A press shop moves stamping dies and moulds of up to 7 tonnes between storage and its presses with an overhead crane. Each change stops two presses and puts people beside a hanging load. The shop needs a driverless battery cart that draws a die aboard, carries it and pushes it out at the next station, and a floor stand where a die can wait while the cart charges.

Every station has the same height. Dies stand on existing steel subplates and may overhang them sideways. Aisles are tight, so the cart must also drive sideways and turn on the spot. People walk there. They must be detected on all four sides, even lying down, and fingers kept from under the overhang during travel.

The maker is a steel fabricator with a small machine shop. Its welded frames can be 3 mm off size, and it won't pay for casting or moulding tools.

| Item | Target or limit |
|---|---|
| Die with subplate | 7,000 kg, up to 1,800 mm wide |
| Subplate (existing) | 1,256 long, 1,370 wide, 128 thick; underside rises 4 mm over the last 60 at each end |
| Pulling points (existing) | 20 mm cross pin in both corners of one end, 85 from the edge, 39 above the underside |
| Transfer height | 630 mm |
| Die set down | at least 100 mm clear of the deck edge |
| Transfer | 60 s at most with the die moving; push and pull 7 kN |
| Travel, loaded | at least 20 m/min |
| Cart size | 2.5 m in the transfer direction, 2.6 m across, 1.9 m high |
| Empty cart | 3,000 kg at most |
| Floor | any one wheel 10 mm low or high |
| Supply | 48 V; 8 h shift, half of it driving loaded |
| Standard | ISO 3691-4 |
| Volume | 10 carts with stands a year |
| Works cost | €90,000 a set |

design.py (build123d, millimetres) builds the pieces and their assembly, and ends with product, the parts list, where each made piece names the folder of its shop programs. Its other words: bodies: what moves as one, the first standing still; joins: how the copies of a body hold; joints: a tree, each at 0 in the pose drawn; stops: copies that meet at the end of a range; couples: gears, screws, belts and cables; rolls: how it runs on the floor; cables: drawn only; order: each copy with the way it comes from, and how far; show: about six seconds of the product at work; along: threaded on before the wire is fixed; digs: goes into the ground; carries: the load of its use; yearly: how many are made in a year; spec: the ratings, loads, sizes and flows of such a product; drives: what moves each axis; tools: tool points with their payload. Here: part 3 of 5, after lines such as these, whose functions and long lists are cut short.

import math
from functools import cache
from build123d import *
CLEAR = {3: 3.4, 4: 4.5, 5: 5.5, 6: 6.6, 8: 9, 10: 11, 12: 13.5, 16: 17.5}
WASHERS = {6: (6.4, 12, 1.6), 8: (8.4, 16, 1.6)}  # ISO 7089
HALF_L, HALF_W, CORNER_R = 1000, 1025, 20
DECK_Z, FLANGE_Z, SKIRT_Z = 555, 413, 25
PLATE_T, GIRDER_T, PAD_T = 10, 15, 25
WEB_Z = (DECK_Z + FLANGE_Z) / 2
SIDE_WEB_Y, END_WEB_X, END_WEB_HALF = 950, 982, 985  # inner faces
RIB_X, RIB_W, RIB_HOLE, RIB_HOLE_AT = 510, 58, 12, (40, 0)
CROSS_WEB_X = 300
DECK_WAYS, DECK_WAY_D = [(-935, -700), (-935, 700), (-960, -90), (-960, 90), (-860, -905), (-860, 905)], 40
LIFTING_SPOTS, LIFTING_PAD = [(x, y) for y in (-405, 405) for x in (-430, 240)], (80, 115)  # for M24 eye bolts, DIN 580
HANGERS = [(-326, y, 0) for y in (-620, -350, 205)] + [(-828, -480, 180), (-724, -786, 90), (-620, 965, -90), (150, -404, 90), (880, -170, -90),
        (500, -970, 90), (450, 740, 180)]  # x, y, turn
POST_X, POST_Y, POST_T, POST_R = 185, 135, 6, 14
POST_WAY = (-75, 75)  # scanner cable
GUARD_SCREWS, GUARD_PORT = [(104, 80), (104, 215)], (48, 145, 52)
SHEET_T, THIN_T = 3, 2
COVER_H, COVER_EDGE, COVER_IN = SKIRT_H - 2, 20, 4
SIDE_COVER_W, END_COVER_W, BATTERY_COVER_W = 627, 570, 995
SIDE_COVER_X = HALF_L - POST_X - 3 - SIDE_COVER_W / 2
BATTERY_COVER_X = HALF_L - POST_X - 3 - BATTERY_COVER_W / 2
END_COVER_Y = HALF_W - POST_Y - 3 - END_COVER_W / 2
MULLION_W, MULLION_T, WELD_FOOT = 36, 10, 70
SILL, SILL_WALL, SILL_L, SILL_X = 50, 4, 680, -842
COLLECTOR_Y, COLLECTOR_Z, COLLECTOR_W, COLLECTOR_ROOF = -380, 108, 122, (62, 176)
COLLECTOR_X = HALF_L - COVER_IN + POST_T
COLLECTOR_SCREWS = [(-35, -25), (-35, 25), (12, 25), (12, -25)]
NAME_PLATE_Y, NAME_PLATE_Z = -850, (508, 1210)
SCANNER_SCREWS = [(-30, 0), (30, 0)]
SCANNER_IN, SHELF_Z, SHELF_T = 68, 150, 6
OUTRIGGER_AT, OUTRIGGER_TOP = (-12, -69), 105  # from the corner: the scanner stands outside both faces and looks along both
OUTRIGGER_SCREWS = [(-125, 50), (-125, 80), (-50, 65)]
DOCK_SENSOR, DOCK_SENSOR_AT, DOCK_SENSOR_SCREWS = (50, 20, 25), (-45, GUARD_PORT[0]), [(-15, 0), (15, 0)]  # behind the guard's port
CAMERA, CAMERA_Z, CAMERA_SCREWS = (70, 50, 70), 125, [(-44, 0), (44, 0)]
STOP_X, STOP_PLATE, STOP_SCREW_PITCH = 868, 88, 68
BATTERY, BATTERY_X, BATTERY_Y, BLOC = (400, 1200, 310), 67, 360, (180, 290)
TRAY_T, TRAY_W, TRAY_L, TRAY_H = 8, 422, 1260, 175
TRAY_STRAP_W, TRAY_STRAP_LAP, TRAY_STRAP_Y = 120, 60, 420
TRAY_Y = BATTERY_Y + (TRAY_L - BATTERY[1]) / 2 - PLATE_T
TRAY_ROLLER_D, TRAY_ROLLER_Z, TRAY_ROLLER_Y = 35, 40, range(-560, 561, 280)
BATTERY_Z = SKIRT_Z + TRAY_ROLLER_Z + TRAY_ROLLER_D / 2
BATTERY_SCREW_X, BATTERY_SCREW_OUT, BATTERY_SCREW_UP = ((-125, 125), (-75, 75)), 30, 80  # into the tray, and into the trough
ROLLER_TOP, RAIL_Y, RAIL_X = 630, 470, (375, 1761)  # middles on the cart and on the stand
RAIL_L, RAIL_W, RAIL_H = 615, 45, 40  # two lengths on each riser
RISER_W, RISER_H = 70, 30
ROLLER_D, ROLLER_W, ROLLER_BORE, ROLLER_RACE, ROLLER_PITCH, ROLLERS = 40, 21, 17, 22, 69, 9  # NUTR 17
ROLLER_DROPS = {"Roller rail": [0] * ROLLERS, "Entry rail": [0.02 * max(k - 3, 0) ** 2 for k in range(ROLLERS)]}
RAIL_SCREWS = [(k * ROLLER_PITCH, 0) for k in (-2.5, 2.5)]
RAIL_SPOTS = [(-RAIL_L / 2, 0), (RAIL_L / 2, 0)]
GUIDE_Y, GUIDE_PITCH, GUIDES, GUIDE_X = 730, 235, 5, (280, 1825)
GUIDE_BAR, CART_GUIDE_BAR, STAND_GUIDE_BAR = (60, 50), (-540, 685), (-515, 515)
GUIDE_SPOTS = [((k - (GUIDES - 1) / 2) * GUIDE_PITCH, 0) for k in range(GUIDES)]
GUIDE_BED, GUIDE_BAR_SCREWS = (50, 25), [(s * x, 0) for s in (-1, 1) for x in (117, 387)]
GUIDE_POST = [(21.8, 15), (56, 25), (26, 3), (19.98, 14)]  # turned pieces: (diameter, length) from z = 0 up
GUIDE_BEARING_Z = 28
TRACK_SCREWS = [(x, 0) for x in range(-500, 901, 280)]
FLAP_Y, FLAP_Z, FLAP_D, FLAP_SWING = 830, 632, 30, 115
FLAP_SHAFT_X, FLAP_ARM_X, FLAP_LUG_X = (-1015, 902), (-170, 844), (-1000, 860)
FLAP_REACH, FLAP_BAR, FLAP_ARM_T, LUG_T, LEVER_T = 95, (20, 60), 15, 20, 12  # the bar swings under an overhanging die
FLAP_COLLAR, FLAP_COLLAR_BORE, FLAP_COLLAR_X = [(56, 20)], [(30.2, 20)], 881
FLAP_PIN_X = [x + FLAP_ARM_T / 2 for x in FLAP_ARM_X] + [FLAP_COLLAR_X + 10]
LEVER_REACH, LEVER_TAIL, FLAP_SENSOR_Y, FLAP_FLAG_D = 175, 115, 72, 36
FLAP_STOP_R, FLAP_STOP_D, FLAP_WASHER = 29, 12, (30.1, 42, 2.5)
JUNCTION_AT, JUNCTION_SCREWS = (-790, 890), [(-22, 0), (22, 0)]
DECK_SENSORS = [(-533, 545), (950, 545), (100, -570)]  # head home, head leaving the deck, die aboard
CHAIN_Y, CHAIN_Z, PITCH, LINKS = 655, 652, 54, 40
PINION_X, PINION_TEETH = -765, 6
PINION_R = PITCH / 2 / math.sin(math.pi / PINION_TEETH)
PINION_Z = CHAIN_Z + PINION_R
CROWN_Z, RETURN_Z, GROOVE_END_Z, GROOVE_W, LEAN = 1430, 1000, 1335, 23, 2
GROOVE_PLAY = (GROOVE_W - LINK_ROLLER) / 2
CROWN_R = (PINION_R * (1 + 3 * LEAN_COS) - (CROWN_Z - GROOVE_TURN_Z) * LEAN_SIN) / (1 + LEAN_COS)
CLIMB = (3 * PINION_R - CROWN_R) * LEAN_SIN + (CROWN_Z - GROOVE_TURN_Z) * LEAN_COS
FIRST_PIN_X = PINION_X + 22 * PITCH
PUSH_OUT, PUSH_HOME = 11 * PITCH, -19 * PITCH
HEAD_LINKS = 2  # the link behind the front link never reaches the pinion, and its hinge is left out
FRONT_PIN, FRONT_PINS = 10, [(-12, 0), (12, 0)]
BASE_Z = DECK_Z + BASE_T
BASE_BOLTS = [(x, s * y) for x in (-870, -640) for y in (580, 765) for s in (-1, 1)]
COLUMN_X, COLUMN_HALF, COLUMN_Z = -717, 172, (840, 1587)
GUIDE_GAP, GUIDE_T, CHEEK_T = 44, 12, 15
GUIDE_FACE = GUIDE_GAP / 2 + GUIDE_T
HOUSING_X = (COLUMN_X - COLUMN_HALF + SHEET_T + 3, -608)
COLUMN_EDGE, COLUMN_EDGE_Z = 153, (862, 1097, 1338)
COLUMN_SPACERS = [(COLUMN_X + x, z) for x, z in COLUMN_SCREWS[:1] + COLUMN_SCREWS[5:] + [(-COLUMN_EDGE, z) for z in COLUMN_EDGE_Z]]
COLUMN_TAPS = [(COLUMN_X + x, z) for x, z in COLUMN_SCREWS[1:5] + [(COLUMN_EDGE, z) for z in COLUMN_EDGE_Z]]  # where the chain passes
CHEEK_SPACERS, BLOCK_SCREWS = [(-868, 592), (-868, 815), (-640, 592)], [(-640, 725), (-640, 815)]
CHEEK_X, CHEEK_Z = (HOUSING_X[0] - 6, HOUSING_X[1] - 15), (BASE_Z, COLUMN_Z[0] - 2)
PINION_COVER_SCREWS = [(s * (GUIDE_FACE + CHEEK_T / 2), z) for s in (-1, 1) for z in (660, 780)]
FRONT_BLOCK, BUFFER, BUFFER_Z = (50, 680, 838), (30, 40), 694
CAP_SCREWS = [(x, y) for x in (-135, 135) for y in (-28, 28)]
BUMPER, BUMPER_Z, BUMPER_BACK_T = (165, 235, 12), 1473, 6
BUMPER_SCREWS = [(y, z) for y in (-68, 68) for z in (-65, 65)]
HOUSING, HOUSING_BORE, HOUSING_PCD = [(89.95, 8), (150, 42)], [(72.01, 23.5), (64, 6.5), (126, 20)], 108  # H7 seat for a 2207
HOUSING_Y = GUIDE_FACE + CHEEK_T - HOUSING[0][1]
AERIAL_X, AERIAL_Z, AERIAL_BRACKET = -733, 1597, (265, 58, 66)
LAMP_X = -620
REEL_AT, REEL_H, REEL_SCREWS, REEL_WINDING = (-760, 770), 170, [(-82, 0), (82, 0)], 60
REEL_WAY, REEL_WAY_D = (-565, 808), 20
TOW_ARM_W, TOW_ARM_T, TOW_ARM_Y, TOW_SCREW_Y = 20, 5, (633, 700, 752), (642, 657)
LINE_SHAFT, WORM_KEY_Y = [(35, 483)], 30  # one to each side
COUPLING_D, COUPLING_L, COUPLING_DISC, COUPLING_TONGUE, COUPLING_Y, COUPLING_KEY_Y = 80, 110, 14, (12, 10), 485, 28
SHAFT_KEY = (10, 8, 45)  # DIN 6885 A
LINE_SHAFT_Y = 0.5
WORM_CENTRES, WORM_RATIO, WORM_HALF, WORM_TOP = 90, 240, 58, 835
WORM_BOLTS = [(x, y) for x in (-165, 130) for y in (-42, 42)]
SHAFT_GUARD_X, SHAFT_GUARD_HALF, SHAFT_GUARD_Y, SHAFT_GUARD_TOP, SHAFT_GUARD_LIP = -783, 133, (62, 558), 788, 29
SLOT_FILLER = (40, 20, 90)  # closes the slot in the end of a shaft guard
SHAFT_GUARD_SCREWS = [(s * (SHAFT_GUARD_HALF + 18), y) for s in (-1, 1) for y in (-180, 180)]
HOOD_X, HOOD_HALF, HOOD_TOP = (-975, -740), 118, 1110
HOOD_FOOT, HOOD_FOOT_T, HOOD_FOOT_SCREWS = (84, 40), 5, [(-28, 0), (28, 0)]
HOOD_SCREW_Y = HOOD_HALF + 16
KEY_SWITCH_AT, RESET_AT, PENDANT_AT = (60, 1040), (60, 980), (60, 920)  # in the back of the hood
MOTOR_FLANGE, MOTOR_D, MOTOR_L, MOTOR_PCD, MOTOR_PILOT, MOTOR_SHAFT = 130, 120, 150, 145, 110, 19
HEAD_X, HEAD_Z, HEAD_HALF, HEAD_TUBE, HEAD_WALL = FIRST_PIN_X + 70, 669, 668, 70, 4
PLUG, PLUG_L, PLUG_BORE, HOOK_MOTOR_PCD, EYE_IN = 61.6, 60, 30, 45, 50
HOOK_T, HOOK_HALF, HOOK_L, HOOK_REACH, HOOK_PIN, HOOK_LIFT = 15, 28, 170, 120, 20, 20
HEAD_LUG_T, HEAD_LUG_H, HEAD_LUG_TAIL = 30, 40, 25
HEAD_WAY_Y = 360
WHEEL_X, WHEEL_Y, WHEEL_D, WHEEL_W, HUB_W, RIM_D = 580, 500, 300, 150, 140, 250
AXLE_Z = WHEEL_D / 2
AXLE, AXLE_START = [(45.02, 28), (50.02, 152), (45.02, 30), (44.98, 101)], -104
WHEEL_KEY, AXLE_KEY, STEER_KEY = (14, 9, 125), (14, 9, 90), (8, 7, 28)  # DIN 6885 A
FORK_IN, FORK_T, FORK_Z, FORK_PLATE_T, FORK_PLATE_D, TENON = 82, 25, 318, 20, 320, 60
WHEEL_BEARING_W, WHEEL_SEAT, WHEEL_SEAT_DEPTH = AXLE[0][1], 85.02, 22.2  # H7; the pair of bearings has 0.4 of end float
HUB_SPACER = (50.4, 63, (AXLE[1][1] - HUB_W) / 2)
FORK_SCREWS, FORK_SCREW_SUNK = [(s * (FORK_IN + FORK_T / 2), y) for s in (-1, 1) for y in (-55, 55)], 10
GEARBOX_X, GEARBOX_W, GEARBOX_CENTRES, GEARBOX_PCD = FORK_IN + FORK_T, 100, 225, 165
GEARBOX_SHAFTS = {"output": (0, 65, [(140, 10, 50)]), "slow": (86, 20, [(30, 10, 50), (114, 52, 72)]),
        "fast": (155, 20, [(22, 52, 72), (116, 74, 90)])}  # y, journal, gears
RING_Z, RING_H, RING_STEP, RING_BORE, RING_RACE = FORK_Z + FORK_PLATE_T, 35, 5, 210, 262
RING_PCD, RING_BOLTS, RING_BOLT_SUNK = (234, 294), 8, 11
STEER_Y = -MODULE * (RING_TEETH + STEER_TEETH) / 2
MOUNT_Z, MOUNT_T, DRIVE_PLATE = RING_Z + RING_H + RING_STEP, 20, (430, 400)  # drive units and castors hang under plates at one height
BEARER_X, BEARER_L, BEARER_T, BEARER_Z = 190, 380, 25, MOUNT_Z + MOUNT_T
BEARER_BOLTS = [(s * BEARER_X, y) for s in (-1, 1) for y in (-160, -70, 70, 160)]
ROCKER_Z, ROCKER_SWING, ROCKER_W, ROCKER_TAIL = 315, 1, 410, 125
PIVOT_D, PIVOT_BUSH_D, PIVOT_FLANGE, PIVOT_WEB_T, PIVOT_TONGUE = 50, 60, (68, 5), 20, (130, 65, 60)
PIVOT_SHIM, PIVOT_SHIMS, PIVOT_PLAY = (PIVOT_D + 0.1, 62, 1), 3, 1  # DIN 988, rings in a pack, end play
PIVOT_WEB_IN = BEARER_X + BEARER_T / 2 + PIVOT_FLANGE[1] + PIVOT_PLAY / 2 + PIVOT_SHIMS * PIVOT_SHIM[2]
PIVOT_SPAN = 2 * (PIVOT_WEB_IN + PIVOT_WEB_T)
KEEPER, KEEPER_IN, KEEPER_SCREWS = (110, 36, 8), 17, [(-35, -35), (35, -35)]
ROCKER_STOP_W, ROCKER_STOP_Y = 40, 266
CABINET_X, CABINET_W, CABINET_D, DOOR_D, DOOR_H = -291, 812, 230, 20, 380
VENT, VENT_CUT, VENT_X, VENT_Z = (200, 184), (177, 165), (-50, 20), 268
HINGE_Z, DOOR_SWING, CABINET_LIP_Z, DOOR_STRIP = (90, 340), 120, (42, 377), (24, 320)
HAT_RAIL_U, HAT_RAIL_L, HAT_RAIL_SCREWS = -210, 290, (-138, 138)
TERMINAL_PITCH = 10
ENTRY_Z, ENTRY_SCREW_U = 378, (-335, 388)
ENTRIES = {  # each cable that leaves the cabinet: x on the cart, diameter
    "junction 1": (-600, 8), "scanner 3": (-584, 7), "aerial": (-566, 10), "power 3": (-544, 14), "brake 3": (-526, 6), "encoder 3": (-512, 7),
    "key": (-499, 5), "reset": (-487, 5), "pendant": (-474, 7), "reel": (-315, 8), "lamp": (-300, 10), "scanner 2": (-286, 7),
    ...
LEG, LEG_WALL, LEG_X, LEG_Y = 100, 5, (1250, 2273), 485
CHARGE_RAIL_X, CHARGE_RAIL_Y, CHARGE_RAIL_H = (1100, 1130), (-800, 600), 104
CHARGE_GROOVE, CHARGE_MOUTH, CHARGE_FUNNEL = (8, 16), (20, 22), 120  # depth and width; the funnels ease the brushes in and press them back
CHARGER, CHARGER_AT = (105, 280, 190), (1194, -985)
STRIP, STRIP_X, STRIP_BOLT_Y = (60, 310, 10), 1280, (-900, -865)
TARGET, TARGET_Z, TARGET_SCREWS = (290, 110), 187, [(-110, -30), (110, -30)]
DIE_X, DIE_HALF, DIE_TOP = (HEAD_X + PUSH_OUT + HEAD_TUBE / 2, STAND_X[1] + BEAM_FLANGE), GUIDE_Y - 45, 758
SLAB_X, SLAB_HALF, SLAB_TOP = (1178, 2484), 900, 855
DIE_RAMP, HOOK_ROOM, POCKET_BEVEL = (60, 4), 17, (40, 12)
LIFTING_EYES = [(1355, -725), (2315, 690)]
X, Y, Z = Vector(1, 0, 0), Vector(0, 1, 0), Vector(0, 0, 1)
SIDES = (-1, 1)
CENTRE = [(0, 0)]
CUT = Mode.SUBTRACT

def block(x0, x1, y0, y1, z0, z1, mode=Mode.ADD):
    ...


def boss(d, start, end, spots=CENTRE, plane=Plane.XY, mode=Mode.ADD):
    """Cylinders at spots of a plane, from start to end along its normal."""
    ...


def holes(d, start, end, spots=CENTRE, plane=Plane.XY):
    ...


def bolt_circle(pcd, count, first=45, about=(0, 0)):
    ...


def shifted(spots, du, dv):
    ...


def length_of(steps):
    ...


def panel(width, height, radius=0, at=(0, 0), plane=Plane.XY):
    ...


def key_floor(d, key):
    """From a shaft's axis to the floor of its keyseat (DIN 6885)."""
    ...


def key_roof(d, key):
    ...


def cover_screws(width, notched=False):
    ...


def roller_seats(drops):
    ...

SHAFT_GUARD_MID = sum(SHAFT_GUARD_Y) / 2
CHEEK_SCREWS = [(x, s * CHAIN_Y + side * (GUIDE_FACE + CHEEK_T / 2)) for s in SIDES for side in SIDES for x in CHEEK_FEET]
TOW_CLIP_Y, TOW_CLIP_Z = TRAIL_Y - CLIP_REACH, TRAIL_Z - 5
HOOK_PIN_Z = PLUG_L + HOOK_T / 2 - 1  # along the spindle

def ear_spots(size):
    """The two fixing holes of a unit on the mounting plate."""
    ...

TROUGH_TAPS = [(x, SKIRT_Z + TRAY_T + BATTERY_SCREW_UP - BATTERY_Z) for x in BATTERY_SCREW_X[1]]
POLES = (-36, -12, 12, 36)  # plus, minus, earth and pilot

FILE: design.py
@cache
def make_charging_rail():
    with BuildPart() as rail:
        depth, (near, far) = CHARGE_RAIL_X[1] - CHARGE_RAIL_X[0], CHARGE_RAIL_Y
        block(0, depth, *CHARGE_RAIL_Y, -CHARGE_RAIL_H / 2, CHARGE_RAIL_H / 2)
        for v in POLES:
            groove = lambda size, y: panel(2 * size[0], size[1], at=(0, v), plane=Plane.XZ.offset(-y))
            loft([groove(CHARGE_MOUTH, near), groove(CHARGE_GROOVE, near + CHARGE_FUNNEL), groove(CHARGE_GROOVE, far - CHARGE_FUNNEL),
                    groove(CHARGE_MOUTH, far)], ruled=True, mode=CUT)
        holes(CLEAR[8], 0, depth, [(s * LEG_Y, 0) for s in SIDES], Plane.YZ)
        holes(15, 0, depth - 8, [(s * LEG_Y, 0) for s in SIDES], Plane.YZ)
    return rail.part


@cache
def make_charger():
    with BuildPart() as charger:
        width, length, height = CHARGER
        extrude(panel(width, length, 8), height)
        fillet(charger.edges().group_by(Axis.Z)[-1], 5)
        for z in range(24, 90, 12):  # louvres of its fan, in and out
            block(-38, 38, length / 2 - 6, length / 2, z, z + 6, CUT)
            block(-width / 2, 6 - width / 2, -120, -40, z, z + 6, CUT)
        block(-16, 16, length / 2 - 18, length / 2, 140, 164, CUT)  # mains inlet, IEC 60320 C20
        bolts = [(STRIP_X - CHARGER_AT[0], y - CHARGER_AT[1]) for y in STRIP_BOLT_Y]
        block(width / 2, bolts[0][0] + 14, bolts[0][1] - 12, bolts[1][1] + 12, STRIP[2], STRIP[2] + 4)
        holes(CLEAR[8], 0, 20, bolts)
        holes(6, -width / 2, 14 - width / 2, shifted(TARGET_SCREWS, 0, TARGET_Z), Plane.YZ)
    return charger.part


@cache
def make_vent(depth):
    with BuildPart() as vent:
        extrude(panel(*VENT, 16), 10)
        chamfer(vent.edges().group_by(Axis.Z)[-1], 4)
        with BuildSketch(Plane.YZ):
            with GridLocations(13, 0, 11, 1):
                Polygon((-5, 10), (2, 2), (5, 2), (3, 10), align=None)  # louvres
        extrude(amount=VENT[0] / 2 - 20, both=True, mode=CUT)
        extrude(panel(VENT_CUT[0] - 0.4, VENT_CUT[1] - 0.4, 3), -depth)
        for s in SIDES:
            edge = s * (VENT_CUT[0] / 2 - 0.2)
            block(edge - s * 2, edge - s * 5, -VENT_CUT[1] / 2, VENT_CUT[1] / 2, -depth, 0, CUT)
            block(edge, edge + s * 0.7, -15, 15, -THIN_T - 4, -THIN_T)  # catches behind the door
    return vent.part


@cache
def make_door_lock():
    with BuildPart() as lock:
        boss(28, 0, 5)
        boss(22, -DOOR_D - THIN_T, 0)
        holes(17, -3, 5)
        holes(12.1, -DOOR_D - THIN_T, 0)
    return lock.part


@cache
def make_lock_spindle():
    with BuildPart() as spindle:
        boss(12, -DOOR_D - THIN_T, 0)
        boss(16.8, -3, 1)
        block(-4, 4, -1.5, 1.5, 1, 5)
    return spindle.part


@cache
def make_lock_cam():
    with BuildPart() as cam:
        extrude(panel(20, 34, 4, (0, 6), Plane.XY.offset(-DOOR_D - THIN_T)), -4)
    return cam.part


@cache
def make_hinge_leaf():  # on the door
    with BuildPart() as leaf:
        boss(11, -12, 12)
        block(0, 6, -5.5, 5.5, -12, 12)
        holes(6.1, -12, 12)
    return leaf.part


@cache
def make_hinge_socket():  # on the wall
    with BuildPart() as socket:
        stop = [Vector(6, v).rotate(Axis.Z, -DOOR_SWING) for v in (-7, -2)]  # meets the edge of the open door
        with BuildSketch():
            Circle(5.5)
            Polygon((4, 0), (6, 10), (6, 40), (stop[0].X, 40), *stop, align=None)
        extrude(amount=25, both=True)
        block(-10, 10, -10, 9, -12.1, 12.1, CUT)
        holes(6, -25, 25)
    return socket.part


@cache
def make_panel_unit(size):
    """A drive, contactor or fuse holder with two fixing ears and a step for the terminals at each end"""
    with BuildPart() as unit:
        width, height, depth = size
        extrude(panel(width, height + 28, 3), 4)
        extrude(panel(width, height, 3), depth)
        for s in SIDES:
            block(-width / 2, width / 2, s * (height / 2 - 18), s * height / 2, depth - 20, depth, CUT)
        holes(CLEAR[4], 0, 4, ear_spots(size))
    return unit.part


@cache
def make_hat_rail():  # EN 60715, 35 x 7.5
    with BuildPart() as rail:
        half = HAT_RAIL_L / 2
        block(-half, half, -13.5, 13.5, 0, 7.5)
        block(-half, half, -17.5, 17.5, 6.5, 7.5)
        block(-half, half, -12.5, 12.5, 1, 7.5, CUT)
        holes(CLEAR[4], 0, 1, [(u, 0) for u in HAT_RAIL_SCREWS])
    return rail.part


@cache
def make_rail_module(width):
    with BuildPart() as module:
        half = width / 2
        block(-half, half, -48, 48, 3, 60)
        block(-half, half, -28, 28, 60, 85)
        block(-half, half, -17.6, 17.6, 6.5, 7.5, CUT)
        block(-half, half, -17, 17, 3, 6.5, CUT)  # catches behind the rail's lips
        count = width // TERMINAL_PITCH
        holes(5, 52, 60, [(TERMINAL_PITCH * (k - (count - 1) / 2), s * 38) for k in range(count) for s in SIDES])
    return module.part


@cache
def make_cable_entry():
    with BuildPart() as strip:
        block(ENTRY_SCREW_U[0] - 12, ENTRY_SCREW_U[1] + 12, -20, 20, -14, 0)
        for x, d in ENTRIES.values():
            holes(d + 0.5, -14, 0, [(x - CABINET_X, 0)])
        holes(5, -14, 0, [(u, 0) for u in ENTRY_SCREW_U])
    return strip.part


# ---------------------------------------------------------------- the load
HOOK_Y = HEAD_HALF + 1


@cache
def make_subplate():
    with BuildPart() as plate:
        (x0, x1), (run, rise) = DIE_X, DIE_RAMP
        with BuildSketch(Plane.XZ):  # a ramp at each end leads onto the next roller
            Polygon((x0, ROLLER_TOP + rise), (x0 + run, ROLLER_TOP), (x1 - run, ROLLER_TOP), (x1, ROLLER_TOP + rise), (x1, DIE_TOP), (x0, DIE_TOP),
                    align=None)
        extrude(amount=DIE_HALF, both=True)
        wall, end = HOOK_Y - HOOK_ROOM, x0 + HOOK_L
        with BuildSketch(Plane.XY.offset(ROLLER_TOP)):  # a bevelled pocket and a pin for each hook
            Polygon((x0, wall - POCKET_BEVEL[1]), (x0 + POCKET_BEVEL[0], wall), (end, wall), (end, DIE_HALF - POCKET_BEVEL[1]),
                    (end + POCKET_BEVEL[0], DIE_HALF), (x0, DIE_HALF), align=None)
            mirror(about=Plane.XZ)
        extrude(amount=DIE_TOP - ROLLER_TOP, mode=CUT)
        boss(HOOK_PIN, -DIE_HALF, DIE_HALF, [(HEAD_X + PUSH_OUT + HOOK_REACH, HEAD_Z)], Plane.XZ)
    return plate.part


@cache
def make_test_slab():
    with BuildPart() as slab:
        block(*SLAB_X, -SLAB_HALF, SLAB_HALF, DIE_TOP, SLAB_TOP)
        chamfer(slab.edges(), 4)
        holes(30, SLAB_TOP - 50, SLAB_TOP, LIFTING_EYES)
    return slab.part


# ---------------------------------------------------------------- how the chain lies
def groove_point(s, resting):
    """(x, z) of a pin at s along the chain's way, counted from under the pinion into the magazine.
    A running chain keeps to the pitch circle and the groove's middle; at rest it lies on the groove's lower flank."""
    lift = GROOVE_PLAY * resting
    x, z, heading = PINION_X, CHAIN_Z + lift, math.pi
    lean, fall = math.radians(LEAN), CROWN_Z - RETURN_Z
    legs = [(0, 0), (PINION_R * (math.pi / 2 + lean), PINION_R), (CLIMB + GROOVE_PLAY - lift, 0), (CROWN_R * (math.pi - lean), CROWN_R), (fall, 0),
            (PINION_R * math.pi, PINION_R), (math.inf, 0)]
    for k, (length, radius) in enumerate(legs):
        run = min(s, length)
        if radius:
            turned = heading - run / radius
            x, z, heading = x + radius * (math.sin(heading) - math.sin(turned)), z + radius * (math.cos(turned) - math.cos(heading)), turned
        else:
            x, z = x + run * math.cos(heading), z + run * math.sin(heading)
        if s <= length:
            inward = lift if k > 1 else -lift
            return x + inward * math.sin(heading), z - inward * math.cos(heading)
        s -= length


@cache
def chain_lie(push):
    """(x, z, tilt) of each link's leading pin."""
    s, links = PINION_X - FIRST_PIN_X - push, []
    for _ in range(LINKS):
        x, z = groove_point(s, not push)
        s += PITCH
        for _ in range(12):
            s += PITCH - math.dist((x, z), groove_point(s, not push))
        next_x, next_z = groove_point(s, not push)
        links.append((x, z, math.degrees(math.atan2(next_z - z, x - next_x))))
    return links


def chain_bends(push):
    tilts = [tilt for _, _, tilt in chain_lie(push)]
    return {k: (tilts[k] - tilts[k - 1] + 180) % 360 - 180 for k in range(HEAD_LINKS, LINKS)}


# ---------------------------------------------------------------- pieces and their places
PIECES, AT = {}, {}
S235, S355, DC01, C45 = "mild steel S235", "structural steel S355", "steel DC01", "steel C45"
YELLOW, BLUE, NAVY, BLACK = "#f2c40c paint", "#0a56b8 paint", "#0a3a86 paint", "#141414 paint"
YELLOW_ZINC, PLASTIC, GREY = "#b5a24a zinc steel", "black plastic", "#c9cbc4 plastic"
FLIP = Rot(180, 0, 0)


def at(x, y, z, up=Z, along=None):
    return Plane((x, y, z), along or (Y if up.X else X), up).location


def spread(places, spots, z=0, flip=False):
    return [place * Pos(u, v, z) * (FLIP if flip else Pos()) for place in places for u, v in spots]


def each(places, *within):
    return [place * inner for place in places for inner in within]


def both(*places):
    """Each place, and the same half a turn round the cart."""
    return each([Rot(0, 0, 0), Rot(0, 0, 180)], *places)

def thread(d, z0, z1, spots=CENTRE, male=False, pitch=None, plane=Plane.XY):
    pitch = pitch or {3: 0.5, 5: 0.8, 6: 1, 8: 1.25, 10: 1.5, 16: 2, 30: 3.5}[d]
    return [{"male": male, "d": d, "pitch": pitch, "from": list(plane.from_local_coords((u, v, z0))),
            "to": list(plane.from_local_coords((u, v, z1)))} for u, v in spots]


def made(name, material, finish, places, **more):
    PIECES[name], AT[name] = {"folder": name.lower().replace(" ", "_"), "material": material, "finish": finish, **more}, places


def bought(name, what, places, finish=None, grams=None, material=None, **more):
    given = {"finish": finish, "grams": grams, "material": material}
    PIECES[name], AT[name] = {"bought": what, **{key: value for key, value in given.items() if value}, **more}, places


def cap_screws(name, d, length, places):
    bought(name, f"ISO4762 M{d}x{length}", places)


def button_screws(name, d, length, places):
    bought(name, f"ISO7380 M{d}x{length}", places, "zinc steel")


# Chassis
HOME = [Pos()]
UNITS = both(Pos(WHEEL_X, -WHEEL_Y, 0))
CASTORS = [Pos(s * WHEEL_X, s * WHEEL_Y, MOUNT_Z) for s in SIDES]
SCANNER_CORNERS, PLAIN_CORNERS = both(Pos(HALF_L, -HALF_W, 0)), both(Pos(-HALF_L, -HALF_W, 0))
made("Deck", S355, YELLOW, [Pos(0, 0, DECK_Z - PLATE_T)], threads=thread(18, 0, PLATE_T, DECK_SENSORS, pitch=1))
made("Cross web", S355, YELLOW, both(at(CROSS_WEB_X - GIRDER_T / 2, 0, WEB_Z, X)))
made("Long web", S355, YELLOW, both(at(0, GIRDER_T / 2 - RAIL_Y, WEB_Z, -Y)))
made("Side web", S355, YELLOW, both(at(0, -SIDE_WEB_Y, WEB_Z, -Y)))
made("End web", S355, YELLOW, both(at(END_WEB_X, 0, WEB_Z, X)))
made("Rib", S355, YELLOW, both(*[at(s * RIB_X + GIRDER_T / 2, -SIDE_WEB_Y - PLATE_T, WEB_Z, -X, -Y) for s in SIDES]))
made("Lifting pad", S355, YELLOW, spread(HOME, LIFTING_SPOTS, DECK_Z - PLATE_T - PAD_T))
made("Wheel bearer", S355, YELLOW, [at(WHEEL_X + side * BEARER_X + s * BEARER_T / 2, s * WHEEL_Y, BEARER_Z, -s * X, -s * Y)
        for s in SIDES for side in SIDES])
made("Pivot web", S355, YELLOW, [at(s * PIVOT_WEB_IN - WHEEL_X, 0, ROCKER_Z, s * X, s * Y) for s in SIDES])
made("Lower flange", S355, YELLOW, [Pos(0, 0, FLANGE_Z)])
made("Castor pad", S355, YELLOW, CASTORS[1:])
made("Rocker stop", S235, YELLOW, [Pos(-WHEEL_X, s * ROCKER_STOP_Y, FLANGE_Z - PLATE_T) for s in SIDES])
made("Scanner post", S235, YELLOW, SCANNER_CORNERS)
made("Corner post", S235, YELLOW, PLAIN_CORNERS)
made("Scanner shelf", S235, YELLOW, each(SCANNER_CORNERS, Pos(0, 0, SHELF_Z)))
made("Sill", S235, YELLOW, [at(SILL_X, POST_T - HALF_W, SKIRT_Z + SILL / 2, Y)])
made("Sill hanger", S235, YELLOW, [Pos(SILL_X, POST_T - HALF_W + SILL_L + SILL / 2, SKIRT_Z)])
made("Cable hanger", S235, YELLOW, [Pos(x, y, FLANGE_Z) * Rot(0, 0, turn) for x, y, turn in HANGERS])
made("Battery tray", S235, YELLOW, [Pos(BATTERY_X, TRAY_Y, SKIRT_Z)])
made("Tray strap", S235, YELLOW,
        spread(AT["Battery tray"], [(s * (TRAY_W + PLATE_T) / 2, end * TRAY_STRAP_Y) for s in SIDES for end in SIDES], TRAY_H - TRAY_STRAP_LAP))
made("Battery stop", S235, YELLOW, [at(BATTERY_X, BATTERY_Y - BATTERY[1] / 2, CAMERA_Z, -Y)])
made("Collector bracket", S235, YELLOW, [Pos(COLLECTOR_X - POST_T, COLLECTOR_Y, 0)])
bought("Frame grommet", "cable grommet, bore 35, for a 40 hole in a 10 wall",
        spread([Pos(0, 0, DECK_Z - PLATE_T)], DECK_WAYS) + spread(HOME, DECK_WAYS, FLANGE_Z + PLATE_T, True), "black rubber", material="rubber")

# Covers
FRONT_FACE, REAR_FACE = both(at(HALF_L - COVER_IN, 0, 0, X))
NEAR_FACE, FAR_FACE = both(at(0, COVER_IN - HALF_W, 0, -Y))
made("Side cover", S235, YELLOW, each([NEAR_FACE, FAR_FACE], Pos(SIDE_COVER_X, 0)) + [FRONT_FACE, REAR_FACE])
made("End cover", S235, YELLOW, each([FRONT_FACE, REAR_FACE], Pos(END_COVER_Y, 0)) + [REAR_FACE * Pos(-END_COVER_Y, 0)])
made("Collector cover", S235, YELLOW, [FRONT_FACE * Pos(-END_COVER_Y, 0)])
made("Battery cover", S235, YELLOW, [FAR_FACE * Pos(-BATTERY_COVER_X, 0)])
COVERS = {"Side cover": SIDE_COVER_W, "End cover": END_COVER_W, "Battery cover": BATTERY_COVER_W, "Collector cover": END_COVER_W}
made("Mullion", S355, YELLOW, [p for name, w in COVERS.items() for p in spread(AT[name], [(s * (w / 2 - COVER_EDGE), 0) for s in SIDES], -MULLION_T)])
button_screws("Cover screw", 6, 12, [p for name, w in COVERS.items() for p in spread(AT[name], cover_screws(w, name == "Collector cover"), SHEET_T)])
made("Side plaque", "aluminium 5052-H32", BLACK, [at(0, -SIDE_WEB_Y - PLATE_T, WEB_Z - 6, -Y)])
made("Rating plaque", "aluminium 5052-H32", BLACK, [at(END_WEB_X + PLATE_T, NAME_PLATE_Y, NAME_PLATE_Z[0], X)])

# Scanners, guidance, stop buttons, battery and collector
SCANNER = "safety laser scanner 24 V 7 W, 275 degrees, switchable fields, two OSSD channels, contour data, PL d"
TRAY_ROLLER = "stud track roller bearing 35 x 18, M16 stud, sealed, 9 kN"
STOP_BUTTON = "latching mushroom emergency stop switch 24 V, head 40, M22 body, two forced-opening contacts"
SCANNERS = (each(SCANNER_CORNERS, Pos(-SCANNER_IN, SCANNER_IN, SHELF_Z + SHELF_T) * Rot(0, 0, 45))
        + each(PLAIN_CORNERS, Pos(*OUTRIGGER_AT, SKIRT_Z + POST_T) * Rot(0, 0, -45)))
made("Scanner guard", S235, YELLOW, SCANNER_CORNERS)
button_screws("Guard screw", 6, 10, spread(each(SCANNER_CORNERS, at(SHEET_T, 0, 0, X)), GUARD_SCREWS))
made("Outrigger", S235, YELLOW, PLAIN_CORNERS)
bought("Post grommet", "cable grommet, bore 8, for a 14 hole in a 12 wall", each(PLAIN_CORNERS, at(-POST_WAY[0], POST_T, POST_WAY[1], -Y)),
        "black rubber", material="rubber")
button_screws("Outrigger screw", 6, 12, each(PLAIN_CORNERS, *[at(-u, -POST_T, z, -Y) for u, z in OUTRIGGER_SCREWS]))
bought("Scanner body", SCANNER, SCANNERS, "#f0b010 paint", 950, "aluminium", threads=thread(6, 0, 12, SCANNER_SCREWS))
bought("Scanner hood", SCANNER, SCANNERS, PLASTIC, 200, "PC")
button_screws("Scanner screw", 6, 16, spread(SCANNERS[:2], SCANNER_SCREWS, -SHELF_T, True) + spread(SCANNERS[2:], SCANNER_SCREWS, -POST_T, True))
bought("Dock sensor", "laser distance sensor 24 V 1 W, 50 to 300 mm, resolution 0.1 mm, two outputs, M12 plug",
        spread(SCANNER_CORNERS[:1], [DOCK_SENSOR_AT], SHELF_Z, True), PLASTIC, 60, "PC")
cap_screws("Dock sensor screw", 4, 30, spread(AT["Dock sensor"], DOCK_SENSOR_SCREWS, DOCK_SENSOR[2]))
bought("Floor camera", "guidance camera for floor tape and position codes, 24 V 6 W, 0.2 mm at 100 mm, CANopen, M12 plug",
        spread(AT["Battery stop"], CENTRE, PLATE_T), PLASTIC, 200, "PC")
cap_screws("Camera screw", 5, 16, spread(AT["Floor camera"], CAMERA_SCREWS, 8))
made("Stop plate", DC01, YELLOW, both(at(STOP_X, -SIDE_WEB_Y - PLATE_T, WEB_Z, -Y)))
button_screws("Stop plate screw", 4, 10, spread(AT["Stop plate"], bolt_circle(STOP_SCREW_PITCH * math.sqrt(2), 4), THIN_T))
bought("Stop button", STOP_BUTTON, spread(AT["Stop plate"], CENTRE, THIN_T), "red plastic", 28, "PA6",
        threads=thread(22, -13, 0, male=True, pitch=1.5))
bought("Stop contacts", STOP_BUTTON, AT["Stop button"], GREY, 32, "PA6", threads=thread(22, -14, -THIN_T, pitch=1.5))
bought("Tray roller stud", TRAY_ROLLER,
        each(AT["Battery tray"], *[at(s * (TRAY_W / 2 - TRAY_T), y, TRAY_ROLLER_Z, -s * X) for s in SIDES for y in TRAY_ROLLER_Y]), "steel",
        material="bearing steel 100Cr6", threads=thread(16, -26, -4, male=True))
bought("Tray roller", TRAY_ROLLER, spread(AT["Tray roller stud"], CENTRE, 1.1), "steel", material="bearing steel 100Cr6")
bought("Tray roller nut", "ISO4032 M16", spread(AT["Tray roller stud"], CENTRE, -TRAY_T, True))
bought("Battery", "traction battery 48 V 250 Ah: eight sealed 6 V gel blocs in a steel trough with pull eye, its own fuse and a 160 A plug",
        [Pos(BATTERY_X, BATTERY_Y, BATTERY_Z)], "dark grey paint", 350000, "steel",
        threads=thread(8, -BATTERY[1] / 2, 14 - BATTERY[1] / 2, TROUGH_TAPS, plane=Plane.XZ))
made("Battery bracket", S235, YELLOW, [Pos(BATTERY_X, BATTERY_Y + BATTERY[1] / 2, SKIRT_Z + TRAY_T)])
cap_screws("Battery screw", 8, 16, each(AT["Battery bracket"], *[Pos(x, BATTERY_SCREW_OUT, POST_T) for x in BATTERY_SCREW_X[0]],
        *[at(x, POST_T, BATTERY_SCREW_UP, Y) for x in BATTERY_SCREW_X[1]]))
bought("Collector", "charging collector with four sprung brushes of 16 mm stroke, 48 V 60 A", [at(COLLECTOR_X, COLLECTOR_Y, COLLECTOR_Z, X)],
        PLASTIC, 900, "PA6-GF30")
cap_screws("Collector screw", 5, 12, spread(AT["Collector"], COLLECTOR_SCREWS, 6))

# Roller rails, side guides and chain tracks: the cart's first, then the stand's
TRACK_ROLLER = "yoke track roller bearing NUTR 17, 17 x 40 x 21, sealed, 18 kN"
GUIDE_BARS = [Pos(x, s * GUIDE_Y, DECK_Z) for x in GUIDE_X for s in SIDES]
GUIDE_BEARINGS = spread(GUIDE_BARS, GUIDE_SPOTS, GUIDE_BAR[1] + GUIDE_BEARING_Z)
made("Riser", S235, YELLOW, [Pos(x, s * RAIL_Y, DECK_Z) for x in RAIL_X for s in SIDES])
TO_GAP = AT["Riser"][:2] + each(AT["Riser"][2:], Rot(0, 0, 180))
for rail, spot in zip(ROLLER_DROPS, RAIL_SPOTS):
    made(rail, C45, "blackened steel", spread(TO_GAP, [spot], RISER_H))
ROLLER_AXES = [AT[rail][k] * at(x, 0, z, Y) for k in range(len(TO_GAP)) for rail, drops in ROLLER_DROPS.items() for x, z in roller_seats(drops)]
bought("Load roller", TRACK_ROLLER, spread(ROLLER_AXES, CENTRE, -ROLLER_W / 2), "steel", 125, "bearing steel 100Cr6")
bought("Load roller inner", TRACK_ROLLER, AT["Load roller"], "steel", 25, "bearing steel 100Cr6")
made("Roller pin", "alloy steel 42CrMo4", "steel", spread(ROLLER_AXES, CENTRE, -RAIL_W / 2))
cap_screws("Rail screw", 8, 50, spread(spread(TO_GAP, RAIL_SPOTS, RISER_H), RAIL_SCREWS, RAIL_H - 9))
made("Cart guide bar", S235, YELLOW, GUIDE_BARS[:2])
made("Stand guide bar", S235, YELLOW, GUIDE_BARS[2:])
made("Guide bed", S235, YELLOW, GUIDE_BARS[2:])
bought("Guide bar screw", "ISO4762 M12x45", spread(GUIDE_BARS[2:], GUIDE_BAR_SCREWS, GUIDE_BAR[1]), YELLOW_ZINC)
made("Guide post", S355, YELLOW, spread(GUIDE_BARS, GUIDE_SPOTS, GUIDE_BAR[1] - GUIDE_POST[0][1]))
bought("Guide bearing inner", "BEARING 6204", GUIDE_BEARINGS)
bought("Guide bearing outer", "BEARING 6204", GUIDE_BEARINGS)
made("Guide roller", C45, "#d9c659 zinc steel", GUIDE_BEARINGS)
made("Track bed", S235, YELLOW, [Pos(0, s * CHAIN_Y, DECK_Z) for s in SIDES])
made("Chain track", "acetal (POM)", PLASTIC, spread(AT["Track bed"], CENTRE, RISER_H))
bought("Track washer", "ISO7089 M8", spread(AT["Chain track"], TRACK_SCREWS, 20))
cap_screws("Track screw", 8, 35, spread(AT["Track washer"], CENTRE, WASHERS[8][2]))


# Side guards
def across_flap(x, t):
    return [at(x + t * (s < 0), s * FLAP_Y, FLAP_Z, s * X, s * Y) for s in SIDES]


INDUCTIVE = "inductive proximity sensor M18 x 1, 24 V, PNP, with M12 plug"
made("Rear lug", S235, YELLOW, across_flap(FLAP_LUG_X[0], LUG_T), threads=thread(18, 0, LUG_T, [(s * FLAP_SENSOR_Y, 0) for s in SIDES], pitch=1))
made("Front lug", S235, YELLOW, across_flap(FLAP_LUG_X[1], LUG_T))
made("Flap shaft", S355, YELLOW, [Pos(0, s * FLAP_Y, FLAP_Z) for s in SIDES])
made("Flap arm", S235, YELLOW, [p for pair in zip(*[across_flap(x, FLAP_ARM_T) for x in FLAP_ARM_X]) for p in pair])
made("Flap bar", S235, YELLOW, [Pos(0, s * (FLAP_Y + FLAP_REACH + FLAP_BAR[0] / 2), FLAP_Z) for s in SIDES])
made("Flap lever", S235, YELLOW, across_flap(FLAP_SHAFT_X[0], LEVER_T))
made("Flap collar", S235, YELLOW, each(AT["Flap shaft"], at(FLAP_COLLAR_X, 0, 0, X, Z)))
bought("Flap pin", "spring pin 6 x 55, ISO 8752", spread(AT["Flap shaft"], [(x, 0) for x in FLAP_PIN_X], -27.5), material="spring steel")
bought("Flap stop pin", "ISO2338 12x35", spread(across_flap(FLAP_SHAFT_X[0], 35), [(0, -FLAP_STOP_R)]))
bought("Flap washer", "support washer 30 x 42 x 2.5, DIN 988", across_flap(FLAP_SHAFT_X[0] + LEVER_T, FLAP_WASHER[2]), material="spring steel")
bought("Flap handle", "cylinder handle 24 x 50 with M8 stud", [at(FLAP_SHAFT_X[0], s * (FLAP_Y + LEVER_REACH), FLAP_Z, -X) for s in SIDES], PLASTIC,
        35, "PA6", threads=thread(8, -12, 0, male=True))
bought("Flap sensor", INDUCTIVE + ", flush, range 8 mm", each(AT["Flap shaft"], *[at(FLAP_LUG_X[0] + 1, s * FLAP_SENSOR_Y, 0, -X) for s in SIDES]),
        "nickel", 70, "brass", threads=thread(18, -82, 0, male=True, pitch=1))
bought("Deck sensor", INDUCTIVE + ", range 12 mm, fail-safe, PL d", spread(HOME, DECK_SENSORS, ROLLER_TOP - 3), "nickel", 70, "brass",
        threads=thread(18, -82, 0, male=True, pitch=1))
bought("Sensor nut", "sensor lock nut M18 x 1", spread(AT["Flap sensor"], CENTRE, 1 - LUG_T, True) + spread(HOME, DECK_SENSORS, DECK_Z), "nickel", 8,
        "brass", threads=thread(18, 0, 4, pitch=1))
bought("Junction box", "passive sensor junction box, 4 x M12", [Pos(JUNCTION_AT[0], s * JUNCTION_AT[1], DECK_Z) for s in SIDES], PLASTIC, 120, "PA6")
cap_screws("Junction screw", 5, 16, spread(AT["Junction box"], JUNCTION_SCREWS, 8))

# Columns
COLUMNS = [Pos(0, s * CHAIN_Y, 0) for s in SIDES]
HOUSINGS = each(COLUMNS, *[at(PINION_X, s * HOUSING_Y, PINION_Z, s * Y) for s in SIDES])
CHAIN_SET = "rigid push chain (articulated rack) of 54 mm pitch, 7.5 kN, with its pinion shaft"
PINION_BEARING = "self-aligning ball bearing 2207-2RS, 35 x 72 x 23"
BEACON = "LED warning beacon with 85 dB sounder, 24 V 3 W, M12 stud"


def on_column_sides(spots, face):
    return each(COLUMNS, *[at(x, s * face, z, s * Y) for s in SIDES for x, z in spots])


def on_line_shaft(*ys):
    return [at(PINION_X, y, PINION_Z, Y, Z) for y in ys]


made("Base plate", S235, BLUE, [Pos(0, 0, DECK_Z)])
made("Slot filler", S235, BLUE, [Pos(PINION_X, s * (SHAFT_GUARD_Y[1] - SLOT_FILLER[1] / 2), BASE_Z) for s in SIDES])
cap_screws("Base bolt", 10, 25, spread(HOME, BASE_BOLTS, BASE_Z))
made("Guide plate", S355, YELLOW_ZINC, each(COLUMNS, at(0, -GUIDE_GAP / 2, 0, -Y), at(0, GUIDE_FACE, 0, -Y)))
made("Column spacer", "free-cutting steel 11SMnPb30", YELLOW_ZINC, spread(each(COLUMNS, at(0, GUIDE_GAP / 2, 0, -Y)), COLUMN_SPACERS + CHEEK_SPACERS))
made("Front block", S235, YELLOW_ZINC, each(COLUMNS, at(0, GUIDE_GAP / 2, 0, -Y)))
bought("Buffer", "rubber buffer 30 x 40 with M8 stud", each(COLUMNS, at(HOUSING_X[1], 0, BUFFER_Z, X)), "black rubber", 45, "rubber",
        threads=thread(8, -20, 0, male=True))
made("Cheek", S355, NAVY, each(COLUMNS, at(0, -GUIDE_FACE, 0, -Y), at(0, GUIDE_FACE + CHEEK_T, 0, -Y)))
cap_screws("Cheek screw", 6, 40, on_column_sides(CHEEK_SPACERS + BLOCK_SCREWS, GUIDE_FACE + CHEEK_T))
cap_screws("Cheek foot screw", 8, 30, spread(HOME, CHEEK_SCREWS, DECK_Z, True))
made("Pinion cover", DC01, NAVY, each(COLUMNS, at(CHEEK_X[0], 0, 0, -X, -Y)))
button_screws("Pinion cover screw", 6, 10, spread(AT["Pinion cover"], PINION_COVER_SCREWS, THIN_T))
made("Bearing housing", S355, NAVY, HOUSINGS)
cap_screws("Housing screw", 8, 35, spread(HOUSINGS, bolt_circle(HOUSING_PCD, 4), length_of(HOUSING_BORE[:2])))
bought("Pinion bearing inner", PINION_BEARING, HOUSINGS, "steel", 150, "bearing steel 100Cr6")
bought("Pinion bearing outer", PINION_BEARING, HOUSINGS, "blackened steel", 250, "bearing steel 100Cr6")
made("Column shell", S235, BLUE, each(COLUMNS, Pos(COLUMN_X, 0, 0), Pos(COLUMN_X, 0, 0) * Rot(0, 0, 180)))
bought("Cable clip", "long-tailed cable clamp for 10 mm, M6",
        [at(COLUMN_X - COLUMN_EDGE, s * (CHAIN_Y + GUIDE_FACE + SHEET_T), z, s * Y) for s in SIDES for z in COLUMN_EDGE_Z], "zinc steel",
        material="steel")
button_screws("Column screw", 6, 25, [p * Pos(0, 0, sum(p.position == clip.position for clip in AT["Cable clip"]))
        for p in on_column_sides(COLUMN_SPACERS, GUIDE_FACE + SHEET_T)])
button_screws("Column edge screw", 6, 12, on_column_sides(COLUMN_TAPS, GUIDE_FACE + SHEET_T))
made("Column cap", S235, BLUE, each(COLUMNS, Pos(COLUMN_X, 0, COLUMN_Z[1])))
button_screws("Column cap screw", 6, 12, spread(AT["Column cap"], CAP_SCREWS, SHEET_T))
made("Bumper back", S235, BLUE, each(COLUMNS, at(COLUMN_X + COLUMN_HALF, 0, BUMPER_Z, X)))
made("Bumper", "acetal (POM)", PLASTIC, spread(AT["Bumper back"], CENTRE, BUMPER_BACK_T))
bought("Bumper washer", "ISO7089 M6", spread(AT["Bumper"], BUMPER_SCREWS, BUMPER[2]), "zinc steel")
button_screws("Bumper screw", 6, 20, spread(AT["Bumper washer"], CENTRE, WASHERS[6][2]))
made("Column plaque", "aluminium 5052-H32", BLACK, [at(COLUMN_X, -CHAIN_Y - GUIDE_FACE - SHEET_T, NAME_PLATE_Z[1], -Y)])
made("Aerial bracket", "stainless steel 304", "stainless steel", [Pos(COLUMN_X, -CHAIN_Y - GUIDE_FACE - SHEET_T, AERIAL_Z)])
AERIAL = AT["Aerial bracket"][0] * Pos(AERIAL_X - COLUMN_X, -AERIAL_BRACKET[2] / 2, 0)
LAMP = AT["Column cap"][1] * Pos(LAMP_X - COLUMN_X, 0, SHEET_T)
bought("Aerial base", "2.4 GHz dome aerial, M16 stud", [AERIAL], "white plastic", 90, "ASA", threads=thread(16, -14, 0, male=True, pitch=1.5))
bought("Aerial dome", "2.4 GHz dome aerial, M16 stud", [AERIAL * Pos(0, 0, 26)], "#f2d21c plastic", 30, "ASA")
bought("Aerial nut", "panel nut M16 x 1.5", spread([AERIAL], CENTRE, -THIN_T, True), "nickel", 8, "brass", threads=thread(16, 0, 5, pitch=1.5))
bought("Lamp base", BEACON, [LAMP], GREY, 60, "PC", threads=thread(12, -10, 0, male=True, pitch=1))
bought("Lamp nut", "ISO4035 M12x1", spread([LAMP], CENTRE, -SHEET_T, True))
bought("Lamp dome", BEACON, [LAMP * Pos(0, 0, 50)], "#e3e23c plastic", 25, "PC")
bought("Cable reel", "spring cable reel with slip ring, 12 x 0.5 mm2, 2.5 m", [Pos(*REEL_AT, BASE_Z)], PLASTIC, 1500, "PA6-GF30")
bought("Reel grommet", "cable grommet, bore 8, for a 20 hole in a 10 wall", [Pos(*REEL_WAY, DECK_Z - PLATE_T)], "black rubber", material="rubber")
cap_screws("Reel screw", 6, 20, spread(AT["Cable reel"], REEL_SCREWS, 8))

# Chains, line shaft and guards
LINK_PLACES = [Pos(x, 0, z) * Rot(0, tilt, 0) for x, z, tilt in chain_lie(0)]
WORM_SET = "helical-worm gearbox size 90, 240:1, hollow shaft 35, 600 N m, with lip seals"
KEY_SWITCH = "key-operated on-off switch 48 V 3 A, M22 body"
RESET_BUTTON = "reset push button switch 24 V, M22 body"
PENDANT_SOCKET = "keyed 8-pole socket for a hand pendant, 24 V, M22 body"
OLDHAM = "Oldham coupling 80 x 110, keyed steel hubs of bore 35, bronze disc, 600 N m, 2 mm offset"
PUSH_MOTOR = at(PINION_X - WORM_CENTRES, 0, WORM_TOP, Z, -Y)
bought("Front link", CHAIN_SET, each(COLUMNS, LINK_PLACES[0]), YELLOW_ZINC, material="steel")
bought("Outer link", CHAIN_SET, each(COLUMNS, *LINK_PLACES[2::2]), YELLOW_ZINC, material="steel", inside="blackened steel")
bought("Inner link", CHAIN_SET, each(COLUMNS, *LINK_PLACES[1::2]), YELLOW_ZINC, material="steel")
bought("Tail pin", CHAIN_SET, each(COLUMNS, LINK_PLACES[-1] * Pos(-PITCH, 0, 0)), YELLOW_ZINC, material="steel")
bought("Chain pinion", CHAIN_SET, [at(PINION_X, s * CHAIN_Y, PINION_Z, -s * Y, Z) for s in SIDES], YELLOW_ZINC, material="steel")
made("Line shaft", C45, "steel", [at(PINION_X, s * LINE_SHAFT_Y, PINION_Z, s * Y, Z) for s in SIDES])
bought("Coupling", OLDHAM, [at(PINION_X, s * COUPLING_Y + end * COUPLING_L / 2, PINION_Z, -end * Y, Z) for s in SIDES for end in SIDES],
        "blackened steel", material=C45,
        threads=thread(8, key_roof(35, SHAFT_KEY), COUPLING_D / 2, [(0, COUPLING_L / 2 - COUPLING_KEY_Y)], plane=Plane.YZ))
bought("Coupling disc", OLDHAM, on_line_shaft(-COUPLING_Y, COUPLING_Y), "bronze", material="phosphor bronze")
COUPLING_KEYS = on_line_shaft(*[s * (COUPLING_Y + end * COUPLING_KEY_Y) for s in SIDES for end in SIDES])
bought("Coupling key", "parallel key DIN 6885 A 10 x 8 x 45", each(COUPLING_KEYS, Pos(key_floor(35, SHAFT_KEY), 0, 0)), material=C45)
bought("Coupling set screw", "ISO4026 M8x12", each(COUPLING_KEYS, at(key_floor(35, SHAFT_KEY) + SHAFT_KEY[1] + 12, 0, 0, X)))
bought("Worm wheel key", "parallel key DIN 6885 A 10 x 8 x 45", each(on_line_shaft(-WORM_KEY_Y, WORM_KEY_Y), Pos(key_floor(35, SHAFT_KEY), 0, 0)),
        material=C45)
bought("Worm gearbox", WORM_SET, [Pos(PINION_X, 0, PINION_Z)], "#14609a paint", 12000, "aluminium",
        threads=thread(8, WORM_TOP - PINION_Z - 18, WORM_TOP - PINION_Z, bolt_circle(MOTOR_PCD, 4, about=(-WORM_CENTRES, 0))))
bought("Worm wheel", WORM_SET, on_line_shaft(0), "bronze", 4500, "phosphor bronze")
bought("Worm", WORM_SET, [PUSH_MOTOR], "steel", 1700, "steel")
cap_screws("Worm gearbox bolt", 12, 30, spread([Pos(PINION_X, 0, 0)], WORM_BOLTS, BASE_Z + 16))
made("Shaft guard", S235, "#0b6fc4 paint", [at(SHAFT_GUARD_X, s * SHAFT_GUARD_MID, 0, Z, s * X) for s in SIDES])
made("Shaft guard end", S235, "#0b6fc4 paint", [at(SHAFT_GUARD_X, s * SHAFT_GUARD_Y[1] + SHEET_T * (s < 0), 0, -Y) for s in SIDES])
button_screws("Shaft guard screw", 6, 12, spread(AT["Shaft guard"], SHAFT_GUARD_SCREWS, BASE_Z + SHEET_T))
made("Motor hood", DC01, YELLOW, HOME)
made("Hood back", DC01, YELLOW, HOME)
made("Hood lid", DC01, YELLOW, [Pos(sum(HOOD_X) / 2, 0, HOOD_TOP - THIN_T)])
made("Hood foot", S235, YELLOW, [at(SHAFT_GUARD_X, s * HOOD_SCREW_Y, SHAFT_GUARD_TOP, Z, s * X) for s in SIDES])
bought("Clinch nut", "CLINCH M6", spread(AT["Hood foot"], HOOD_FOOT_SCREWS, -SHEET_T, True))
button_screws("Hood screw", 6, 12, spread(AT["Hood foot"], HOOD_FOOT_SCREWS, HOOD_FOOT_T))
bought("Key switch", KEY_SWITCH, [at(HOOD_X[0], *KEY_SWITCH_AT, -X)], "chrome", 60, "zinc", threads=thread(22, -13, 0, male=True, pitch=1.5))
bought("Key contacts", KEY_SWITCH, AT["Key switch"], GREY, 32, "PA6", threads=thread(22, -14, -THIN_T, pitch=1.5))
bought("Reset button", RESET_BUTTON, [at(HOOD_X[0], *RESET_AT, -X)], "blue plastic", 20, "PA6", threads=thread(22, -13, 0, male=True, pitch=1.5))
bought("Reset contacts", RESET_BUTTON, AT["Reset button"], GREY, 32, "PA6", threads=thread(22, -14, -THIN_T, pitch=1.5))
bought("Pendant socket", PENDANT_SOCKET, [at(HOOD_X[0], *PENDANT_AT, -X)], PLASTIC, 25, "PA6", threads=thread(22, -13, 0, male=True, pitch=1.5))
bought("Pendant terminals", PENDANT_SOCKET, AT["Pendant socket"], GREY, 32, "PA6", threads=thread(22, -14, -THIN_T, pitch=1.5))

# Head
HOOK_MOTOR = "planetary gear motor 56 mm, 24 V 25 W, 2.5 rpm, 30 N m, with brake and two position switches"
PLUGS = [at(HEAD_X, s * (HEAD_HALF - PLUG_L), HEAD_Z, s * Y, Z) for s in SIDES]
SPINDLES = [plug * Rot(0, 0, -s * HOOK_LIFT) * Pos(0, 0, 2) for plug, s in zip(PLUGS, SIDES)]
made("Head tube", S355, YELLOW, [at(HEAD_X, 0, HEAD_Z, -Y)])
made("Chain lug", S355, YELLOW, each(COLUMNS, at(FIRST_PIN_X, HEAD_LUG_T / 2, CHAIN_Z, -Y)))
bought("Front pin", "ISO2338 10x40", [at(FIRST_PIN_X + x, s * (CHAIN_Y - 20), CHAIN_Z, s * Y) for s in SIDES for x, _ in FRONT_PINS])
bought("Grommet", "cable grommet, bore 8, for a 14 hole in a 4 wall", [at(HEAD_X - HEAD_TUBE / 2 + HEAD_WALL, HEAD_WAY_Y, HEAD_Z + 12, -X)],
        "black rubber", material="rubber")
made("Tow arm", S235, YELLOW, [Pos(HEAD_X, 0, 0)])
button_screws("Tow arm screw", 6, 20, spread(AT["Tow arm"], [(0, y) for y in TOW_SCREW_Y], HEAD_Z + HEAD_TUBE / 2 + TOW_ARM_T))
bought("Head cable clip", "long-tailed cable clamp for 8 mm, M6", [at(HEAD_X, TOW_CLIP_Y, TOW_CLIP_Z, Z, -Y)], "zinc steel", material="steel")
button_screws("Head clip screw", 6, 8, spread(AT["Head cable clip"], CENTRE, 1))
made("Head plug", "aluminium 6061-T6", "aluminium", PLUGS)
bought("Head eye", "lifting eye M8, zinc-plated", [Pos(HEAD_X, s * (HEAD_HALF - EYE_IN), HEAD_Z + HEAD_TUBE / 2) for s in SIDES], "zinc steel", 60,
        "steel", threads=thread(8, -13, 0, male=True))
bought("Hook bush", "sintered bronze bush 25 x 30 x 40", spread(PLUGS, CENTRE, 20.3), "bronze", material="sintered bronze")
bought("Hook gearmotor", HOOK_MOTOR, PLUGS, "steel", 2100, "steel", threads=thread(5, -12, 0, bolt_circle(HOOK_MOTOR_PCD, 4)))
bought("Hook motor shaft", HOOK_MOTOR, spread(SPINDLES, CENTRE, -2), "steel", 45, "steel")
cap_screws("Hook motor screw", 5, 60, spread(PLUGS, bolt_circle(HOOK_MOTOR_PCD, 4), PLUG_L - 8))
made("Hook spindle", "alloy steel 42CrMo4", "steel", SPINDLES)
made("Hook", "alloy steel 42CrMo4", YELLOW, [at(HEAD_X, s * HOOK_Y + HOOK_T * (s > 0), HEAD_Z, -Y) * Rot(0, 0, HOOK_LIFT) for s in SIDES])
bought("Hook pin", "spring pin 8 x 55, ISO 8752", each(SPINDLES, at(-27.5, 0, HOOK_PIN_Z, X)), material="spring steel")


# Drive units and castors
def on_axle(*xs):
    return each(UNITS, *[at(x, 0, AXLE_Z, X, Z) for x in xs])


WHEEL = "polyurethane drive wheel 300 x 150, 93 Shore A, steel centre, bore 50 with keyway, 4300 kg"
WHEEL_BEARING = "sealed spherical roller bearing BS2-2209-2RS, 45 x 85 x 28"
WHEEL_GEARBOX = "three-stage parallel-shaft helical gearbox 112.5:1, hollow shaft 45, 600 N m, 1000 N m in an emergency stop, with lip seals"
SLEWING_RING = "sealed four-point slewing ring bearing 210 x 344 x 40, external gear module 4, 84 teeth"
STEERING_MOTOR = "helical-worm gear motor 48 V 400 W, 200:1, 140 N m, with spring brake, IP65"
CASTOR = "twin-wheel swivel castor, polyurethane 300 x 75, 5000 kg"
WHEEL_MOTORS = each(UNITS, at(GEARBOX_X, GEARBOX_CENTRES, AXLE_Z, -X, Z))
STEERING = each(UNITS, Pos(0, STEER_Y, MOUNT_Z + MOUNT_T))
made("Axle", "alloy steel 42CrMo4", "steel", on_axle(AXLE_START))
bought("Wheel key", "parallel key DIN 6885 A 14 x 9 x 125", each(on_axle(0), Pos(key_floor(50, WHEEL_KEY), 0, 0)), material=C45)
bought("Axle key", "parallel key DIN 6885 A 14 x 9 x 90", each(on_axle(GEARBOX_X + GEARBOX_W / 2), Pos(key_floor(45, AXLE_KEY), 0, 0)), material=C45)
bought("Wheel centre", WHEEL, on_axle(0), "dark grey paint", material="steel")
bought("Tyre", WHEEL, on_axle(0), "#b5651d plastic", 3900, "polyurethane")
made("Hub spacer", S235, "steel", on_axle(-HUB_W / 2 - HUB_SPACER[2], HUB_W / 2))
bought("Wheel bearing inner", WHEEL_BEARING, on_axle(AXLE_START, -AXLE_START - WHEEL_BEARING_W), "steel", 300, "bearing steel 100Cr6")
bought("Wheel bearing outer", WHEEL_BEARING, AT["Wheel bearing inner"], "steel", 380, "bearing steel 100Cr6")
made("Fork cheek", S355, YELLOW, each(UNITS, *[at(s * GEARBOX_X, 0, AXLE_Z, -s * X, -s * Y) for s in SIDES]))

made("Fork plate", S355, YELLOW, spread(UNITS, CENTRE, FORK_Z))
cap_screws("Fork screw", 12, 35, spread(UNITS, FORK_SCREWS, RING_Z - FORK_SCREW_SUNK))
bought("Wheel gearbox", WHEEL_GEARBOX, each(UNITS, at(GEARBOX_X, 0, AXLE_Z, X, -Z)), BLUE, 20000, "cast iron",
        threads=thread(8, 0, 18, bolt_circle(MOTOR_PCD, 4, about=(0, GEARBOX_CENTRES))))
bought("Wheel gearbox output", WHEEL_GEARBOX, on_axle(GEARBOX_X), "steel", material="steel")
bought("Slow layshaft", WHEEL_GEARBOX, spread(AT["Wheel gearbox"], [(0, GEARBOX_SHAFTS["slow"][0])]), "steel", material="steel")
bought("Fast layshaft", WHEEL_GEARBOX, spread(AT["Wheel gearbox"], [(0, GEARBOX_SHAFTS["fast"][0])]), "steel", material="steel")
bought("Wheel gearbox input", WHEEL_GEARBOX, WHEEL_MOTORS, "steel", material="steel")
cap_screws("Wheel gearbox bolt", 10, 120, spread(AT["Wheel gearbox"], bolt_circle(GEARBOX_PCD, 4), GEARBOX_W))
bought("Slewing gear", SLEWING_RING, spread(UNITS, CENTRE, RING_Z), "steel", material="steel")
bought("Slewing race", SLEWING_RING, spread(UNITS, CENTRE, RING_Z + RING_STEP), "steel", material="steel",
        threads=thread(10, RING_H - 25, RING_H, bolt_circle(RING_PCD[0], RING_BOLTS, 22.5)))
cap_screws("Slewing gear bolt", 10, 40, spread(UNITS, bolt_circle(RING_PCD[1], RING_BOLTS, 22.5), RING_Z + RING_H - RING_BOLT_SUNK))
cap_screws("Slewing race bolt", 10, 40, spread(UNITS, bolt_circle(RING_PCD[0], RING_BOLTS, 22.5), MOUNT_Z + MOUNT_T))
made("Drive plate", S355, YELLOW, spread(UNITS[:1], CENTRE, MOUNT_Z))
cap_screws("Drive plate bolt", 12, 40, spread(UNITS[:1], BEARER_BOLTS, MOUNT_Z, True))
made("Rocker plate", S355, YELLOW, spread(UNITS[1:], CENTRE, MOUNT_Z))
made("Rocker side", S355, YELLOW, [at(s * (BEARER_X - BEARER_T / 2) - WHEEL_X, 0, ROCKER_Z, s * X, s * Y) for s in SIDES])
bought("Rocker bush", "self-lubricating flanged bronze bush 50 x 60 x 30, ISO 4379", spread(AT["Rocker side"], CENTRE, BEARER_T), "bronze",
        material="phosphor bronze")
bought("Rocker shim", "shim ring 50 x 62 x 1, steel, DIN 988",
        each(AT["Pivot web"], *[Pos(0, 0, -(k + 1) * PIVOT_SHIM[2]) for k in range(PIVOT_SHIMS)]), "steel", material="steel")
made("Rocker pin", "alloy steel 42CrMo4", "steel", [at(PIVOT_SPAN / 2 - WHEEL_X, 0, ROCKER_Z, -X, -Z)])
made("Pin keeper", S235, YELLOW, spread(AT["Pivot web"][:1], CENTRE, PIVOT_WEB_T))
cap_screws("Keeper screw", 10, 25, spread(AT["Pin keeper"], KEEPER_SCREWS, KEEPER[2]))
